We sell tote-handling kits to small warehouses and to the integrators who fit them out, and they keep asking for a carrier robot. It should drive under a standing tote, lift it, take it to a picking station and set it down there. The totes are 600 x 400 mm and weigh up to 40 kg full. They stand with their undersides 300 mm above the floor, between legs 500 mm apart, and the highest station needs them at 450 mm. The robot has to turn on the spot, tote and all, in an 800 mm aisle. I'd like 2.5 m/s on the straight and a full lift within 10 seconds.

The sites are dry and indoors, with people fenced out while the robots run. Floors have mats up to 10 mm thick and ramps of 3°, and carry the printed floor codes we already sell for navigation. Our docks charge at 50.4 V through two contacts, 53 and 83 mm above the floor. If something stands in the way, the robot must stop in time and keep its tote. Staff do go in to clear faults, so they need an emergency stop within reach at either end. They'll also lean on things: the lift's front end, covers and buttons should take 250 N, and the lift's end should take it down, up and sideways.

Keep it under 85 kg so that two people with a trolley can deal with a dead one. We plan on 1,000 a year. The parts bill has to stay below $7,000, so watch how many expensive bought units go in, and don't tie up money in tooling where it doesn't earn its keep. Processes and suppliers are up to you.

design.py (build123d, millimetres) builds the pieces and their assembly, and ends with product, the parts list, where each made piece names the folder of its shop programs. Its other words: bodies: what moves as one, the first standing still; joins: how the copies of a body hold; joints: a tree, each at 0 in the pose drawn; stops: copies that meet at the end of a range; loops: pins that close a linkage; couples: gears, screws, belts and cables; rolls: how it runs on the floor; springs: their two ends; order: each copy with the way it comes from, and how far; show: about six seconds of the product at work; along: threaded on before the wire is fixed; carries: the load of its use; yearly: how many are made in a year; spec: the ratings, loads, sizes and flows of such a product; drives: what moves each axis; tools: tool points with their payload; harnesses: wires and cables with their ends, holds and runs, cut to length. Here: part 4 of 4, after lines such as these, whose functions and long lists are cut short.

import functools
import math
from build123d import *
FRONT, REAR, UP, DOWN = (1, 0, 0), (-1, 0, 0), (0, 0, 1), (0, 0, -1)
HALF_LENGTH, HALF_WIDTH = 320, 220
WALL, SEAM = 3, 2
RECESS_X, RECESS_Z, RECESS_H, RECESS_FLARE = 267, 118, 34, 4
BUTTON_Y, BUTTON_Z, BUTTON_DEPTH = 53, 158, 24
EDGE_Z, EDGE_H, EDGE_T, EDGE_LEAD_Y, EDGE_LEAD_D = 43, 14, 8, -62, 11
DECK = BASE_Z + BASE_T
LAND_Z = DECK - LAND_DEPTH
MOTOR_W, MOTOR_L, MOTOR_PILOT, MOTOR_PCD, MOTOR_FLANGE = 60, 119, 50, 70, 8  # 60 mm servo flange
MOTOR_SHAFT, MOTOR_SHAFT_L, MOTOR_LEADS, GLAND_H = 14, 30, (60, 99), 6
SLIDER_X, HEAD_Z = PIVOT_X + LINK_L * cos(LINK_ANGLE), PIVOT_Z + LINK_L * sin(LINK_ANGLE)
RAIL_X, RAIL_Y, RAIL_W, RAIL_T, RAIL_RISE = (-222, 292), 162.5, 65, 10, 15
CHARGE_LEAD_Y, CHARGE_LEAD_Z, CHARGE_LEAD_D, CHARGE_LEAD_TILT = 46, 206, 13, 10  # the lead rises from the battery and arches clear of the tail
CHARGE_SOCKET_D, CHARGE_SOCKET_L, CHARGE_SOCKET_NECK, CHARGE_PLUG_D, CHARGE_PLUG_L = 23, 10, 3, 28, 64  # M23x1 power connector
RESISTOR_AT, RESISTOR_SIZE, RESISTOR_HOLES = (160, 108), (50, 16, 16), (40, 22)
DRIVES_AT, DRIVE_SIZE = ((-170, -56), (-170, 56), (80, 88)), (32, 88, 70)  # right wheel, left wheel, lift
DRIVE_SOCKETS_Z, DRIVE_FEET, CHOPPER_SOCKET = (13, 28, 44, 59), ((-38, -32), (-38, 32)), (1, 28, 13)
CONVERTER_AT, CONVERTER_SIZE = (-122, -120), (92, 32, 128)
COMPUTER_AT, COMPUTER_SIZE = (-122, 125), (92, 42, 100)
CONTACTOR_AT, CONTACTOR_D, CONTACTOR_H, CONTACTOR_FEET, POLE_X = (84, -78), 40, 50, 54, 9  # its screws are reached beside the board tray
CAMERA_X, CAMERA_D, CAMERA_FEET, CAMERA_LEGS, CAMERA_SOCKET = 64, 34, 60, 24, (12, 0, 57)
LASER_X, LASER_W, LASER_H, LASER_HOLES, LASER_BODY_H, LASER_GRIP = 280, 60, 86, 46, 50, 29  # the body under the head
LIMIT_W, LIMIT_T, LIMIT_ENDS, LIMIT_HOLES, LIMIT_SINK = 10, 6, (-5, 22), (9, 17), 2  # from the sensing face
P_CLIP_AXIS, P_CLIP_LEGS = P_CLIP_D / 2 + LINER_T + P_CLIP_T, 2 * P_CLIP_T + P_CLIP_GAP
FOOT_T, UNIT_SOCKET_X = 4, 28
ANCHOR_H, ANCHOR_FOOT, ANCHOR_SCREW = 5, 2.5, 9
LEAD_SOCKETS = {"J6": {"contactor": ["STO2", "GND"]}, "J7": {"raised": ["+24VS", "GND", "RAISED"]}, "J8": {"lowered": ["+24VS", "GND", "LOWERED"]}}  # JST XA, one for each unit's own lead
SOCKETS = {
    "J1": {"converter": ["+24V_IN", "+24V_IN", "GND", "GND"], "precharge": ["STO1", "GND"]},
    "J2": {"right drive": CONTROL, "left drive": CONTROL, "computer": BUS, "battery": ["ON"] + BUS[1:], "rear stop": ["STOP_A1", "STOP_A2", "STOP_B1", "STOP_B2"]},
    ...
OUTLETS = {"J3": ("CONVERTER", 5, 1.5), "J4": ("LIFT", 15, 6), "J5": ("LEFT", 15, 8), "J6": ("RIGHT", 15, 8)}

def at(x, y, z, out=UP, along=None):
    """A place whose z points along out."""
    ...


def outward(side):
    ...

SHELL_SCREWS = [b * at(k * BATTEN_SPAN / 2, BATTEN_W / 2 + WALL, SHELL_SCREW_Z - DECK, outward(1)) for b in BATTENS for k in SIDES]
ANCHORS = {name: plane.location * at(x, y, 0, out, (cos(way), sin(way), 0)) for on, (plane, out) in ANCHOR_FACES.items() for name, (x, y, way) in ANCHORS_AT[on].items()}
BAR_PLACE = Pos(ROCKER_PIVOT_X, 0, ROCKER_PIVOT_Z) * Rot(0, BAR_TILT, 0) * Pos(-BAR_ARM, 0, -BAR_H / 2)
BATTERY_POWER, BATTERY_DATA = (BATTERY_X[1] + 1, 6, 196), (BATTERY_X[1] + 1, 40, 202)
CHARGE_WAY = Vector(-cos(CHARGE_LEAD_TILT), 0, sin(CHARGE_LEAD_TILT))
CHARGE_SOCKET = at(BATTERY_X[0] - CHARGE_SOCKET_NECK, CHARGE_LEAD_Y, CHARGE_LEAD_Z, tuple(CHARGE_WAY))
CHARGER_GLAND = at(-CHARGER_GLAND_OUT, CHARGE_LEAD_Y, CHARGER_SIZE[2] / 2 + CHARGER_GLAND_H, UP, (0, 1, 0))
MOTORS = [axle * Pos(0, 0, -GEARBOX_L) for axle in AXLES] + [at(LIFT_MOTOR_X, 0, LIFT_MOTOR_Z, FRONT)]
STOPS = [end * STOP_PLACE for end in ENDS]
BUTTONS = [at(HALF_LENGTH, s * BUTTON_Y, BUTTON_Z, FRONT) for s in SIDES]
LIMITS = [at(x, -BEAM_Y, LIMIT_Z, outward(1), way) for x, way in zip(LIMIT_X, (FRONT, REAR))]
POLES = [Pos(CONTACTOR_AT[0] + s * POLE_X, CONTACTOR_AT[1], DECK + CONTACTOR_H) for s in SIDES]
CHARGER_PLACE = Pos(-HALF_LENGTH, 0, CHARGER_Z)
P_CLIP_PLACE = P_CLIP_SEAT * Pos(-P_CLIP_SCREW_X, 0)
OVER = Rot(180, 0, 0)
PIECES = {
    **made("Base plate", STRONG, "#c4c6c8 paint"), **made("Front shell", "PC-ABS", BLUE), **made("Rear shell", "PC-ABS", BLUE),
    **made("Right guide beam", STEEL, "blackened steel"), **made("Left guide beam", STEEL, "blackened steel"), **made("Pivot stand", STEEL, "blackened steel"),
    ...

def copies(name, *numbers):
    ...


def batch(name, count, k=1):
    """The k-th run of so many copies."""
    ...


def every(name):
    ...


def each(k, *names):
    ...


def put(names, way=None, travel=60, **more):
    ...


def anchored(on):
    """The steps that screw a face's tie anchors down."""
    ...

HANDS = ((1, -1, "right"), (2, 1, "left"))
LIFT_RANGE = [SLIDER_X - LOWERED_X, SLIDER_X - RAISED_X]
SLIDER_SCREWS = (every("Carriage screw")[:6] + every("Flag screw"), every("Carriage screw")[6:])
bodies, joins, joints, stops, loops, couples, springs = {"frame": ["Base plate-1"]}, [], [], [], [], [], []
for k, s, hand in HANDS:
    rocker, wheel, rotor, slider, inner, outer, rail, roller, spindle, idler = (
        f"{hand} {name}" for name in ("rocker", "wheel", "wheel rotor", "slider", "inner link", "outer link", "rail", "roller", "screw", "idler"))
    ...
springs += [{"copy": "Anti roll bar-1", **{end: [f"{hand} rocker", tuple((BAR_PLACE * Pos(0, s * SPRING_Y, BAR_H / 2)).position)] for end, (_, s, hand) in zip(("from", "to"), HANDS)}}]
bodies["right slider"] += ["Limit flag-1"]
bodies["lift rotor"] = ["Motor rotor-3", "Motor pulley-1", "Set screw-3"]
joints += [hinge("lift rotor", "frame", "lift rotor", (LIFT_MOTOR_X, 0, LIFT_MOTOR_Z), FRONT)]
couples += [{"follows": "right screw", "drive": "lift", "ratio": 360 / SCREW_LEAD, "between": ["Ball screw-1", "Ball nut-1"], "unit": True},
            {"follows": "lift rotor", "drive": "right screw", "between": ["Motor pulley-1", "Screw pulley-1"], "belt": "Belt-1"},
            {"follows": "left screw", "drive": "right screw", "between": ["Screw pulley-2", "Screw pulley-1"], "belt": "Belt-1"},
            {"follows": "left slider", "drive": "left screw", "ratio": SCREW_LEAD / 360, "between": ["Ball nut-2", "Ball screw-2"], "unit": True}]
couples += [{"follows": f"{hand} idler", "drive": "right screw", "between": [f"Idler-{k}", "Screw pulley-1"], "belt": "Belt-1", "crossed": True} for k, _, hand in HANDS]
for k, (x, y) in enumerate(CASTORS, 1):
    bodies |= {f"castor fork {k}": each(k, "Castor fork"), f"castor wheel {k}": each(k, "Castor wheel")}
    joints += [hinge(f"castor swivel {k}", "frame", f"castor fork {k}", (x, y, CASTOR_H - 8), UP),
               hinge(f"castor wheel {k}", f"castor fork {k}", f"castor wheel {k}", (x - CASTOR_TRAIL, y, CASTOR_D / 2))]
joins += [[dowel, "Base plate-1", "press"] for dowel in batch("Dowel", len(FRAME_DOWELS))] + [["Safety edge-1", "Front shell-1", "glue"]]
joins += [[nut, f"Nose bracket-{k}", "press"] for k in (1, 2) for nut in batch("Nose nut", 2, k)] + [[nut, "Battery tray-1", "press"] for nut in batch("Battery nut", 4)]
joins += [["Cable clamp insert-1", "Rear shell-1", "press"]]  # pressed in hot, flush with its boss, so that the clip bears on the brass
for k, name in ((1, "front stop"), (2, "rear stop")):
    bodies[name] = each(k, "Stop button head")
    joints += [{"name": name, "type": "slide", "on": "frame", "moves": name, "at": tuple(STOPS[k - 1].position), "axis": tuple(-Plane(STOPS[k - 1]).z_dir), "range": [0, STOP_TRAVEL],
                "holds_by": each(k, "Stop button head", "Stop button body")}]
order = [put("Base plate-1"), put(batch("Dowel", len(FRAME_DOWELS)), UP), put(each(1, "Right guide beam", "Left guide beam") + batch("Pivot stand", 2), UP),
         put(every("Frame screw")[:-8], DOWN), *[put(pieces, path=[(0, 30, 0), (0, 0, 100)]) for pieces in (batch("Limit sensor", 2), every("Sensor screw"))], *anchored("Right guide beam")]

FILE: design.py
for k, s, hand in HANDS:
    out, inward = outward(s), outward(-s)
    order += [
        {"group": f"{hand} drive", "steps": [
            put(f"Rocker-{k}"), put(f"Rocker bush-{k}", inward), put(each(k, "Gearbox case", "Gearbox output", "Gearbox input"), inward), put(batch("Gearbox screw", 4, k), out),
            put(each(k, "Motor case", "Motor rotor"), inward), put(batch("Motor screw", 4, k), inward, 140)]},
        put(f"Stop sleeve-{k}", UP), put(f"@{hand} drive", out, 240), put(f"Thrust washer-{k + 4}", out), put(f"Rocker pin-{k}", out, 90),
        put(f"Pin washer-{k + 4}", inward, 30), put(f"Pin screw-{k + 4}", inward, 30)]
order += [{"group": "lift motor", "steps": [put(each(3, "Motor case", "Motor rotor")), put("Motor plate-1", FRONT), put(batch("Motor screw", 4, 3), REAR, 140), put("Motor pulley-1", FRONT),
                                            put("Set screw-3", outward(1)), put("Front bulkhead-1", UP, 100), put(batch("Slot washer", 4), FRONT), put(every("Motor plate screw"), FRONT)]},
          put("@lift motor", path=[(1, 0, 0), (0, 0, 160)]), put(every("Bulkhead screw"), FRONT), put(every("Frame screw")[-8:-4], DOWN)]
for k in range(1, 5):
    order += [{"group": f"castor {k}", "steps": [put(f"Castor bridge-{k}"), put(each(k, "Castor plate", "Castor fork", "Castor wheel"), DOWN), put(batch("Castor screw", 4, k), DOWN, 90),
                                                 put(batch("Castor nut", 4, k), UP)]},
              put(f"@castor {k}", UP, 200), put(batch("Bridge screw", 4, k), UP)]
order += [put(each(k, "Idler stud", "Idler"), FRONT) for k in (1, 2)]
# Electrics on the base plate
for k, way in ((1, REAR), (2, FRONT)):
    order += [{"group": f"nose bracket {k}", "steps": [put(f"Nose bracket-{k}"), put(batch("Nose nut", 2, k), way, 80)]}, put(f"@nose bracket {k}", UP, 200)]
order += [put(batch("Servo drive", 3) + each(1, "Contactor", "Camera", "Brake resistor"), UP, 200), put(every("Unit screw") + every("Resistor screw") + every("Terminal screw"), UP, 200)]
# Tie bars, wheels, guides and ball screws
order += [put(batch("Tie bar", 2), UP, 100), put(batch("Tie bar screw", 2), FRONT)]
for k, s, hand in HANDS:
    out = outward(s)
    order += [
        # The tyre isn't pushed on: it is vulcanised to the primed hub in its mould
        {"group": f"{hand} wheel", "steps": [put(f"Wheel hub-{k}"), put(f"Tyre-{k}", out)]}, put(f"@{hand} wheel", out), put(batch("Wheel screw", 4, k), out),
        put(f"Guide rail-{k}", UP), put(batch("Guide screw", 4, k)[1:], UP), put(batch("Carriage", 2, k), FRONT, 190),
        put(each(k, "Fixed bearing inner", "Fixed bearing outer"), REAR), put(f"Bearing retainer-{k}", REAR), put(batch("Retainer screw", 4, k), REAR),
        put(f"Stop collar-{k}", REAR), put(f"Stop buffer-{k}", REAR),
        {"group": f"{hand} screw", "steps": [put(each(k, "Ball screw", "Ball nut")), put(f"{hand.title()} slider-1", FRONT, 200)]},
        put(f"@{hand} screw", path=[(-100, 0, 0), (0, 0, 100)]), *[put("Limit flag-1", UP, 100)] * (k == 1), put(SLIDER_SCREWS[k - 1], UP), put(f"Lock nut-{k}", FRONT),
        put(f"Key-{k}", UP), put(f"Screw pulley-{k}", FRONT), put(f"Set screw-{k}", UP)]
order += [{"group": "middle bulkhead", "steps": [put("Middle bulkhead-1"), put(batch("Upper collar", 2), FRONT), put(batch("Stop buffer", 2, 2), FRONT)]},
          put("@middle bulkhead", path=[(-87, 0, 0), (0, 0, 180)]), put(batch("Tie bar screw", 2, 2), REAR), put(every("Frame screw")[-4:], DOWN), put(every("Guide screw")[::4], UP, 90),
          *[put(each(k, "Floating bearing inner", "Floating bearing outer"), REAR) for k in (1, 2)], put(batch("Bearing circlip", 2), REAR),
          put(every("Flange screw"), path=[(-25, 0, 0), (0, 0, 80)]),  # only now, when each nut has found its place on a screw that lies in both bearings
          put("Belt-1", in_place="wound"),  # it is looped over the pulleys from the front, with both sliders level and the motor slackened
          put("Jack screw-1", UP), put(batch("Shell batten", 4) + ["Laser scanner-1"], UP, 200), put(every("Batten screw") + every("Laser screw"), UP, 200)]
# The rear bay's units, anti-roll bar, springs, scissors and rails
BAR_UP = Plane(BAR_PLACE).z_dir
order += [put(each(1, "Converter", "Computer"), UP, 200), put(every("Case screw"), UP, 200), put("Anti roll bar-1", path=[tuple(BAR_UP * 4), (-2.5, 0, 0), (0, 0, 150)]),
          put(batch("Bar washer", 2), tuple(BAR_UP), 150), put(every("Bar screw"), tuple(BAR_UP), 150)]
for k, s, hand in HANDS:
    out, inward = outward(s), outward(-s)
    order += [
        {"group": f"{hand} spring rod", "steps": [put(f"Spring rod-{k}"), put(f"Seat washer-{k}", DOWN, 130), put(f"Bump sleeve-{k}", DOWN, 130)]},
        put(f"Spring-{k}", UP), put(f"@{hand} spring rod", UP, 160),
        {"group": f"{hand} rail", "steps": [put(f"Rail-{k}"), put(batch("Rail lug", 2, k) + [f"Roller track-{k}"], DOWN)]},
        {"group": f"{hand} scissor", "steps": [
            put(f"Inner link-{k}"), put([f"Pivot bush-{k}"] + copies("Clevis bush", 2 * k - 1, 2 * k + 3), out), put(copies("Clevis bush", 2 * k, 2 * k + 4) + [f"Thrust washer-{k}"], inward),
            put(f"Pivot pin-{k}", inward), put(f"Outer link-{k}", out), put([f"Pivot bush-{k + 2}", f"Pin washer-{k}"], out), put(f"Pin screw-{k}", out),
            put(f"@{hand} rail", UP), put(f"Clevis pin-{k + 2}", out), put(f"Pin circlip-{k + 2}", inward), put(each(k, "Roller stud", "Roller"), inward, 80)]},
        put(f"@{hand} scissor", UP, 300), put(f"Thrust washer-{k + 2}", inward), put(f"Pivot pin-{k + 2}", inward), put([f"Pin washer-{k + 2}", f"Clevis pin-{k}"], out, 90),
        put(f"Pin screw-{k + 2}", out), put(f"Pin circlip-{k}", path=[(0, -s * 8, 0), (0, 0, 60)])]
# Upper electrics. The looms are tied to the battery tray on the bench; their lower ends are plugged before the board tray roofs the front bay
order += [{"group": "battery tray", "steps": [put("Battery tray-1"), put(batch("Battery nut", 4), DOWN), *anchored("Battery tray"), *anchored("under Battery tray"),
                                              put(batch("Standoff", 4), UP), put("Power board-1", UP), put(batch("Board screw", 2) + batch("Guard post", 2), UP)]},
          put("@battery tray", UP, 400), put(batch("Tray screw", 4), UP),
          {"group": "board tray", "steps": [put("Board tray-1"), put(batch("Standoff", 4, 2), UP), put(batch("Standoff nut", 4), DOWN), *anchored("Board tray")]},
          put("@board tray", UP, 400), put(batch("Tray screw", 2, 3), UP), put(["Main board-1"], UP), put(batch("Pillar", 4), UP),
          put(each(1, "Battery", "Battery lid"), UP, 300), put(every("Battery screw"), UP, 120)]
# Shells
for k, name in ((1, "Front shell"), (2, "Rear shell")):
    normal = tuple(Plane(STOPS[k - 1]).z_dir)
    steps = [put(f"{name}-1"), put(each(k, "Stop button body", "Stop button head"), normal), put(f"Panel nut-{k}", path=[[-23 * v for v in normal], (-300 if k == 1 else 300, 0, 0)])]
    if k == 1:
        steps += [put(each(1, "Reset button", "Power button", "Safety edge"), FRONT, 90), put(batch("Panel nut", 2, 2), REAR, 320)]
    else:
        steps.insert(1, put("Cable clamp insert-1", REAR))
    order += [{"group": name, "steps": steps}, put(f"@{name}", path=[(0, 0, 100), (340, 0, 0)]) if k == 1 else put(f"@{name}", REAR, 340),
              *[put(batch("Shell screw", 2, 2 * k - 1 + n), tuple(Plane(SHELL_SCREWS[4 * k - 4 + 2 * n]).z_dir)) for n in (0, 1)]]
order += [put(every("Nose screw"), FRONT), put(each(1, "Charging block", "Minus contact", "Plus contact"), REAR), put(every("Charging block screw"), REAR),
          put("Charging plug-1", tuple(CHARGE_WAY)), put(each(1, "Cable clamp band", "Cable clamp liner"), REAR), put("Cable clamp spacer-1", REAR), put("Cable clamp screw-1", REAR)]
# The covers of both boards go on last, and come off with all else in place
order += [{"group": "inner cover", "steps": [put("Cover front-1"), put(batch("Cover angle", 2), REAR), put(batch("Cover screw", 4), FRONT), put("Inner cover-1", UP),
                                             *[put(f"Cover screw-{k + 4}", outward(s)) for k, s, _ in HANDS]]},
          put("@inner cover", UP), put("Power guard-1", UP, 120), put(every("Board screw")[2:], UP)]

# ---- Wiring
# BAT+       battery, 50.4 V, 30 A fuse in the pack, dead until the power button closes ON: AWG12 silicone (38 A) to the power board; both poles float against the frame
# CHARGE     from the rear contacts by the charging cable; the pack keeps this port dead until the robot has docked.
#            The cable arches over the tail in a braid, and a P-clip holds it off the shell and takes a pull before the block's gland
# SWITCHED   BAT+ behind the contactor and the precharge relay: a 15 A fuse and an XT30 lead of AWG16 silicone (21 A) for each of the three servo drives.
#            Above 62 V the lift drive's chopper burns the braking power of all three, up to 800 W, in the brake resistor
# +24V       converter, 5 A, fed from BAT+ by a 5 A fuse; fused 4 A, on AWG22 (5 A), for drive logic, brakes and computer
# +24VS      fused 1.25 A from +24V: stop circuit, contactor and precharge coils, camera, laser, limit sensors and lamps
# +5V, +3V3  on the main board
# Each motor's phases and brake come from its drive by the motor cable, and its encoder returns by the encoder cable.
# The rear loom reaches both wheel drives, computer, battery and rear stop button; the middle loom the lift drive and camera;
# the panel loom the front stop button, both lit buttons and the safety edge. A data pair's drain wire is crimped in with its unit's GND at the main board.
# LIFT_STO runs through the stop buttons' own contacts and a self-holding relay, the latch, in each channel: a button stops the lift at once, and its brake closes.
# On a stop button or the laser's two inner fields, the wheels slow at 1.5 m/s2, which keeps the tote on the rails; 2.6 s later each channel's timer takes their STO off.
# The safety edge, or either controller, takes STO off all three drives at once, and the brakes close.
# After a stop button or the edge, only the reset button picks the latches up again. The laser doesn't drop them, so the robot drives on when its way is clear.
# Each controller reads its stop chain and its laser field on separate inputs. The laser is an obstacle sensor: people are kept out by the site's fence.
LEFT, RIGHT = outward(1), outward(-1)
COLOURS = {"+24V": "red", "+24V_IN": "red", "+24VS": "brown", "GND": "black", "CANH": "yellow", "CANL": "green", "STO1": "orange", "STO2": "violet", "LIFT_STO1": "orange", "LIFT_STO2": "violet",
           "RS485_A": "blue", "RS485_B": "grey"}


def xyz(vector):
    return [round(v, 3) + 0 for v in vector]


def plug(on, by, point, out, row=LEFT, **more):
    return {"on": on, "by": by, "at": xyz(point), "out": xyz(out), "row": xyz(row), **more}


def lead(on, place):
    return plug(on, "lead", place.position, Plane(place).z_dir, Plane(place).x_dir)


def inline(pins, point, out, mates, **more):
    return {"by": f"JST SM {pins}", "at": point, "out": out, "row": LEFT, "mates": mates, **more}


def on_board(name, ref, **more):
    return {"board": f"{name} board-1", "ref": ref, **more}


def on_drive(k, level, **more):
    x, y = DRIVES_AT[k - 1]
    return plug(f"Servo drive-{k}", ("Micro-Fit 2x2", "Mini-Fit 2x3", "XT30", "Micro-Fit 2x3")[level], (x + 1, y, DECK + DRIVE_SOCKETS_Z[level]), FRONT, **more)


def ties(d, *names, **more):
    """Cable ties round a bundle of diameter d."""
    return {name: {"tie": f"Tie anchor-{list(ANCHORS).index(name) + 1}", "at": xyz((ANCHORS[name] * Pos(0, 0, ANCHOR_H + d / 2 + 0.1)).position),
                   "along": xyz(Plane(ANCHORS[name]).x_dir), **more} for name in names}


def breakout(point, along):
    return {"at": point, "along": along}


def taped(on, point, along):
    return {"by": "tape", "on": on, "at": point, "along": along}


def loom(ref, end="board"):
    """From each pin of a socket of the main board to its unit: a wire, or a core of a data pair."""
    wires, pairs, heavy = [], {}, {"+24V_IN": ("AWG20", 1.4), "+24V": ("AWG22", 0.7)}
    for k, (unit, n, net) in enumerate([(unit, n, net) for unit, nets in SOCKETS[ref].items() for n, net in enumerate(nets, 1)], 1):
        size, amps = heavy.get(SOCKETS[ref][unit][0] if net == "GND" else net, ("AWG26", 0.2))
        if net.startswith(("CAN", "RS485")):
            pairs.setdefault(unit, []).append([net, str(k), str(n), COLOURS[net], 0.1])
        else:
            wires += [[net, f"{end}.{k}", f"{unit}.{n}", f"{size} {COLOURS.get(net, 'white')}", amps]]
    return {"wires": wires, "cables": [{"kind": "2x0.14 screened twisted pair, PTFE", "d": 2.4, "from": "board", "to": unit, "cores": cores} for unit, cores in pairs.items()]}


def on_bench(face, step, ends):
    """A harness that is tied to a tray on the bench, and plugged at a later step."""
    return {"after": anchored(face)[1]["put"][0], "ends": {name: {"after": step, **end} for name, end in ends.items()}}


def pair(net, start, end, size, amps):
    return [[net, f"{start}.2", f"{end}.2", f"{size} silicone red", amps], ["GND", f"{start}.1", f"{end}.1", f"{size} silicone black", amps]]


def outlet(ref, end):
    return pair(OUTLETS[ref][0], ref, end, "AWG16", OUTLETS[ref][2])


CONVERTER_TOP, COMPUTER_TOP = (Vector(*place, LAND_Z + size[2] + 1) for place, size in ((CONVERTER_AT, CONVERTER_SIZE), (COMPUTER_AT, COMPUTER_SIZE)))
BEHIND = Pos(0, 0, -BUTTON_DEPTH) * OVER
STOP_PLUG, EDGE_PLUG = (-232, 78, 128), (282, -44, 58)
harnesses = []
for k, name, ways in ((1, "Right wheel", ([127], [142])), (2, "Left wheel", ([127], [142])), (3, "Lift", ([95], [76]))):
    for title, level, z, way, kind, d, cores in zip(("motor", "encoder"), (1, 0), MOTOR_LEADS, ways, ("6x0.75 screened servo cable", "4x0.14 screened robot cable"), (8.1, 4.4), (
            (("U", "brown", 8), ("V", "black", 8), ("W", "grey", 8), ("FRAME", "green-yellow", 0), ("BRAKE+", "red", 0.3), ("BRAKE-", "blue", 0.3)),
            (("5V", "red", 0.1), ("0V", "black", 0.1), ("DATA+", "white", 0), ("DATA-", "blue", 0)))):
        harnesses += [{"name": f"{name} {title} cable", "after": "Belt-1", "runs": [["motor", *way, "drive"]],
                       "ends": {"motor": lead(f"Motor case-{k}", MOTORS[k - 1] * at(MOTOR_W / 2 + GLAND_H, 0, -z, FRONT)), "drive": on_drive(k, level)},
                       "cables": [{"kind": kind, "d": d, "from": "motor", "to": "drive", "cores": [[net, str(n), str(n), *core] for n, (net, *core) in enumerate(cores, 1)]}]}]
harnesses += [
    {"name": "Contactor loop", "after": "Terminal screw-1",  # its rings go on with the screws
     "ends": {"board": on_board("Power", "J2", after="Tray screw-1", keyed="the only male plug"),
              **{name: plug("Contactor-1", "ring M4", pole.position, LEFT, UP) for name, pole in zip(("in", "out"), POLES)}},
     "runs": [["board", 125, (31, -50, 166), (43, -50, 145), (52, -48, 106), "in"], ["board", 145, (31, -42, 166), (43, -42, 145), (58, -40, 108), (84, -46, 93), "out"]],
     "wires": [["BAT+", "board.2", "in.1", "AWG12 silicone red", 22], ["SWITCHED", "board.1", "out.1", "AWG12 silicone orange", 22]]},
    # The own leads of the contactor's coil and of both limit sensors share their ties, but each ends in a plug of its own
    {"name": "Coil and sensor leads", "after": "Terminal screw-1", "wires": [wire for ref in LEAD_SOCKETS for wire in loom(ref, ref)["wires"]],
     "ends": {**{ref: on_board("Main", ref, after="Pillar-1", keyed="colour of the housing") for ref in LEAD_SOCKETS},
              "contactor": lead("Contactor-1", at(CONTACTOR_AT[0] + CONTACTOR_D / 2, CONTACTOR_AT[1], DECK + 16, FRONT)),
              **{name: lead(f"Limit sensor-{k}", LIMITS[k - 1] * at(LIMIT_ENDS[1], 0, LIMIT_T / 2, FRONT)) for k, name in ((1, "raised"), (2, "lowered"))}},
     "holds": {**ties(3, "limits"), **ties(3.5, "sensors", after="Pillar-1")},
     "runs": [["raised", 47, (120, -131.5, 95), "limits"], ["lowered", 48, (132, -131.5, 96), "limits"], ["limits", 125, (178, -116, 86), (188, -82, 126), "sensors"],
              ["contactor", 148, (152, -78, 78), (186, -78, 126), "sensors"], ["sensors", 52, "J6"], ["sensors", 40, "J7"], ["sensors", 30, "J8"]]},
    {"name": "Resistor lead", "after": "Resistor screw-1", "runs": [["resistor", 48, "drive"]], "wires": [[f"CHOPPER{n}", f"drive.{n}", f"resistor.{n}", "AWG18 silicone white", 3] for n in (1, 2)],
     "ends": {"resistor": lead("Brake resistor-1", at(RESISTOR_AT[0] - RESISTOR_SIZE[0] / 2, RESISTOR_AT[1], DECK + RESISTOR_SIZE[2] / 2, REAR)),
              "drive": plug("Servo drive-3", "Mini-Fit 2x1", Vector(*DRIVES_AT[2], DECK) + CHOPPER_SOCKET, FRONT)}},
    {"name": "Converter supply", "after": "Tray screw-1", "runs": [{"via": ["J3", 145, (-84, -56, 172), (-138, -100, 194), "converter"], "cover": "braid"}], "wires": outlet("J3", "converter"),
     "ends": {"J3": on_board("Power", "J3", keyed="labels"), "converter": plug("Converter-1", "XT30", CONVERTER_TOP - (UNIT_SOCKET_X, 0, 0), UP, FRONT, keyed="label")}},
    {"name": "Right supply", "after": "Tray screw-1", "ends": {"J6": on_board("Power", "J6", keyed="labels"), "drive": on_drive(1, 2)},
     "runs": [["J6", 150, (-82, -42, 166), (-112, -50, 120), "drive"]], "wires": outlet("J6", "drive")},
    {"name": "Left supply", **on_bench("under Battery tray", "Tray screw-1", {"J5": on_board("Power", "J5", keyed="labels"), "drive": on_drive(2, 2)}), "holds": ties(6.4, "left supply"),
     "runs": [{"via": ["J5", 130, (-82, -28, 166), (-112, -43, 126), (-119, -33, 111), "left supply", 93, "drive"], "cover": "braid"}], "wires": outlet("J5", "drive")},
    {"name": "Lift supply", **on_bench("under Battery tray", "Tray screw-1", {"J4": on_board("Power", "J4", keyed="labels"), "drive": on_drive(3, 2)}), "holds": ties(6.4, "lift supply"),
     "runs": [{"via": ["J4", 110, (28, -30, 165), (41, -32, 132), (41, -20, 110), "lift supply", 148, (60, 32, 107), (100, 46, 104), (114, 72, 90), "drive"], "cover": "braid"}], "wires": outlet("J4", "drive")},
    {"name": "24 V lead", "after": "Pillar-1", "holds": ties(5.2, "supply 1", "supply 2"), **loom("J1"),
     "ends": {"board": on_board("Main", "J1", out=REAR), "precharge": on_board("Power", "J7"), "converter": plug("Converter-1", "Micro-Fit 2x2", CONVERTER_TOP + (UNIT_SOCKET_X, 0, 0), UP, FRONT)},
     "runs": [{"via": ["board", 68, (53, -58, 145), "supply 1", 91, "supply 2", 120, (-96, -72, 150), (-97, -88, 186), "converter"], "cover": "braid"}, ["supply 1", 50, (2, -66, 148), "precharge"]]},

    {"name": "Middle loom", **loom("J3"), **on_bench("under Battery tray", "Tray screw-1", {
        "board": on_board("Main", "J3", after="Pillar-1"), "lift drive": on_drive(3, 3),
        "camera": plug("Camera-1", "Micro-Fit 2x2", Vector(CAMERA_X, 0, DECK) + CAMERA_SOCKET, UP, FRONT, keyed="label")}), "holds": ties(5.6, "middle"),
     "runs": [["board", 72, (52, -30, 134), "middle", 140, (76, 26, 112), (112, 60, 114), "lift drive"], {"via": ["middle", 125, (66, 14, 111), (92, 18, 113), (98, 4, 128), (84, 0, 135), "camera"], "cover": "braid"}]},
    {"name": "Laser lead", "after": "Pillar-1", "holds": ties(4, "laser tie"), **loom("J5"),
     "ends": {"board": on_board("Main", "J5"), "laser": lead("Laser scanner-1", at(LASER_X - 14, LASER_W / 2, DECK + 36, LEFT))},
     "runs": [{"via": ["board", 68, "laser tie", 115, (257, 26, 142), (257, 44, 100), "laser"], "cover": "sleeve"}]},
    {"name": "Rear loom", **loom("J2"), **on_bench("under Battery tray", "@battery tray", {
        "board": on_board("Main", "J2", after="Pillar-1"), "right drive": on_drive(1, 3), "left drive": on_drive(2, 3), "battery": plug("Battery-1", "Micro-Fit 2x2", BATTERY_DATA, FRONT, after="Battery screw-1"),
        "computer": plug("Computer-1", "Micro-Fit 2x2", COMPUTER_TOP + (UNIT_SOCKET_X, 0, 0), UP, FRONT), "rear stop": inline(4, STOP_PLUG, FRONT, "Rear stop lead.loom", after="@Rear shell")}),
     "holds": {**ties(8.2, "signal 1", "signal 2"), **ties(3, "signal 3"), **ties(4.4, "right control"), "rear": breakout((-100.8, 72, 131), REAR), "drives": breakout((-134, 86, 105), (0, -0.5, -1))},
     "runs": [{"via": ["board", 85, (53, 22, 167), (72, 32, 190), "battery"], "cover": "braid"}, {"via": ["board", 100, (56, 42, 148), (48, 68, 138), "signal 1", 95, "signal 2", 21, "rear"], "cover": "braid"},
              {"via": ["rear", 95, (-116, 94, 154), (-99, 118, 166), "computer"], "cover": "braid"}, {"via": ["rear", 97, "signal 3", 29, "rear stop"], "cover": "braid"}, ["rear", 50, "drives"], ["drives", 48, "left drive"],
              ["drives", 100, "right control", 63, "right drive"]]},
    {"name": "Rear stop lead", "after": "Panel nut-2", "runs": [{"via": ["button", 80, "loom"], "cover": "sleeve"}],
     "ends": {"button": lead("Stop button body-2", STOPS[1] * BEHIND), "loom": inline(4, STOP_PLUG, REAR, "Rear loom.rear stop", after="@Rear shell")},
     "wires": [[net, f"loom.{n}", f"button.{n}", "AWG26 white", 0.1] for n, net in enumerate(SOCKETS["J2"]["rear stop"], 1)]},
    {"name": "Panel loom", "after": "@Front shell", **loom("J4"),
     "ends": {"board": on_board("Main", "J4"), "front stop": lead("Stop button body-1", STOPS[0] * BEHIND), "reset": lead("Reset button-1", BUTTONS[0] * BEHIND),
              "power": lead("Power button-1", BUTTONS[1] * BEHIND), "edge": inline(2, EDGE_PLUG, REAR, "Edge lead.loom")},
     "holds": {**ties(5.5, "panel"), "brow": breakout((264, -10, 152), FRONT), "wall": taped("Front shell-1", (RECESS_X - WALL - 1.2, -42, RECESS_Z), UP)},
     "runs": [{"via": ["board", 68, "panel", 25, "brow"], "cover": "braid"}, ["brow", 80, (280, 30, 154), "power"], ["brow", 60, (278, -34, 155), "reset"],
              ["brow", 115, (276, -36, 148), (280, -92, 147), "front stop"], ["brow", 70, (272, -26, 147), (260, -42, 142), "wall", 74, (259, -44, 76), "edge"]]},
    {"name": "Edge lead", "after": "Safety edge-1", "runs": [["edge", 38, "loom"]],
     "ends": {"edge": lead("Safety edge-1", at(HALF_LENGTH, EDGE_LEAD_Y, EDGE_Z + EDGE_H / 2, REAR)), "loom": inline(2, EDGE_PLUG, FRONT, "Panel loom.edge", after="@Front shell")},
     "wires": [[net, f"loom.{n}", f"edge.{n}", f"AWG24 {COLOURS.get(net, 'white')}", 0.1] for n, net in enumerate(SOCKETS["J4"]["edge"], 1)]},
    {"name": "Charging cable", "cables": [{"kind": "4x4 flexible rubber cable", "d": CHARGE_LEAD_D, "from": "block", "to": "battery",
                                           "cores": [[net, pin, pin, colour, 15] for net, pins, colour in (("CHARGE", "12", "red"), ("GND", "34", "black")) for pin in pins]}],
     "ends": {"battery": plug("Battery-1", "M23 4", CHARGE_SOCKET.position + CHARGE_WAY * CHARGE_PLUG_L, CHARGE_WAY, drawn="Charging plug-1"), "block": lead("Charging block-1", CHARGER_PLACE * CHARGER_GLAND)},
     "holds": {"tail": {"by": "Cable clamp liner-1", "at": xyz((P_CLIP_PLACE * Pos(0, 0, P_CLIP_AXIS)).position), "along": DOWN}},
     "runs": [{"via": ["battery", 118, (-284, CHARGE_LEAD_Y, 219), (-318, CHARGE_LEAD_Y, 201), "tail", 38, "block"], "cover": "braid"}]},
    {"name": "Battery lead", "after": "Charging plug-1", "ends": {"battery": plug("Battery-1", "XT60", BATTERY_POWER, FRONT, after="Board screw-5"), "board": on_board("Power", "J1")},
     "runs": [{"via": ["battery", 150, (80, -14, 198), (62, -46, 188), (28, -54, 177), "board"], "cover": "braid"}], "wires": pair("BAT+", "battery", "board", "AWG12", 24)},
]

product = {
    "name": "Tote-carrying robot with twin scissor lift",
    "yearly": 1000,
    "pieces": PIECES, "bodies": bodies, "joins": joins, "joints": joints, "stops": stops, "loops": loops, "couples": couples, "springs": springs, "order": order, "harnesses": harnesses,
    "rolls": {"along": FRONT, "wheels": [[f"{hand} wheel", f"Tyre-{k}"] for k, _, hand in HANDS] + [[f"castor wheel {k}", f"Castor wheel-{k}"] for k in range(1, 5)]},
    "drives": [*[{"joint": f"{hand} wheel", "by": each(k, "Motor case", "Motor rotor"), "rated": 9.5, "peak": 28, "speed": 2250, "brake": True} for k, _, hand in HANDS],
               {"joint": "lift", "by": each(3, "Motor case", "Motor rotor"), "rated": 4000, "peak": 8000, "speed": 83, "brake": True}],
    # One tote of 40 kg stands on both rails
    "tools": [{"on": f"Rail-{k}", "at": (0, s * RAIL_Y, HEAD_Z + RAIL_RISE + RAIL_T), "payload_kg": 20} for k, s, _ in HANDS],
    "carries": [{"on": batch("Rail", 2), "newtons": 392}],
    "spec": {"grams": 75000, "size": [None, 2 * HALF_WIDTH, None], "volts": 50.4,
             # A hand on a rail's nose, down, up and sideways, on the inner cover and on a stop button
             "loads": [*[{"on": "Rail-1", "newtons": 250, "way": way, "at": (RAIL_X[1] - 20, -RAIL_Y, HEAD_Z + RAIL_RISE + RAIL_T)} for way in (DOWN, UP, LEFT)],
                       {"on": "Inner cover-1", "newtons": 250, "way": DOWN}, {"on": "Stop button body-1", "newtons": 250, "way": DOWN}]},
    "show": [{"move": {"lift": LIFT_RANGE[0]}, "seconds": 1}, {"move": {"roll": 400}, "seconds": 1.5}, {"move": {"lift": LIFT_RANGE[1]}, "seconds": 2},
             {"move": {"roll": 0}, "seconds": 1.5}, {"move": {"lift": 0}, "seconds": 1}],
}
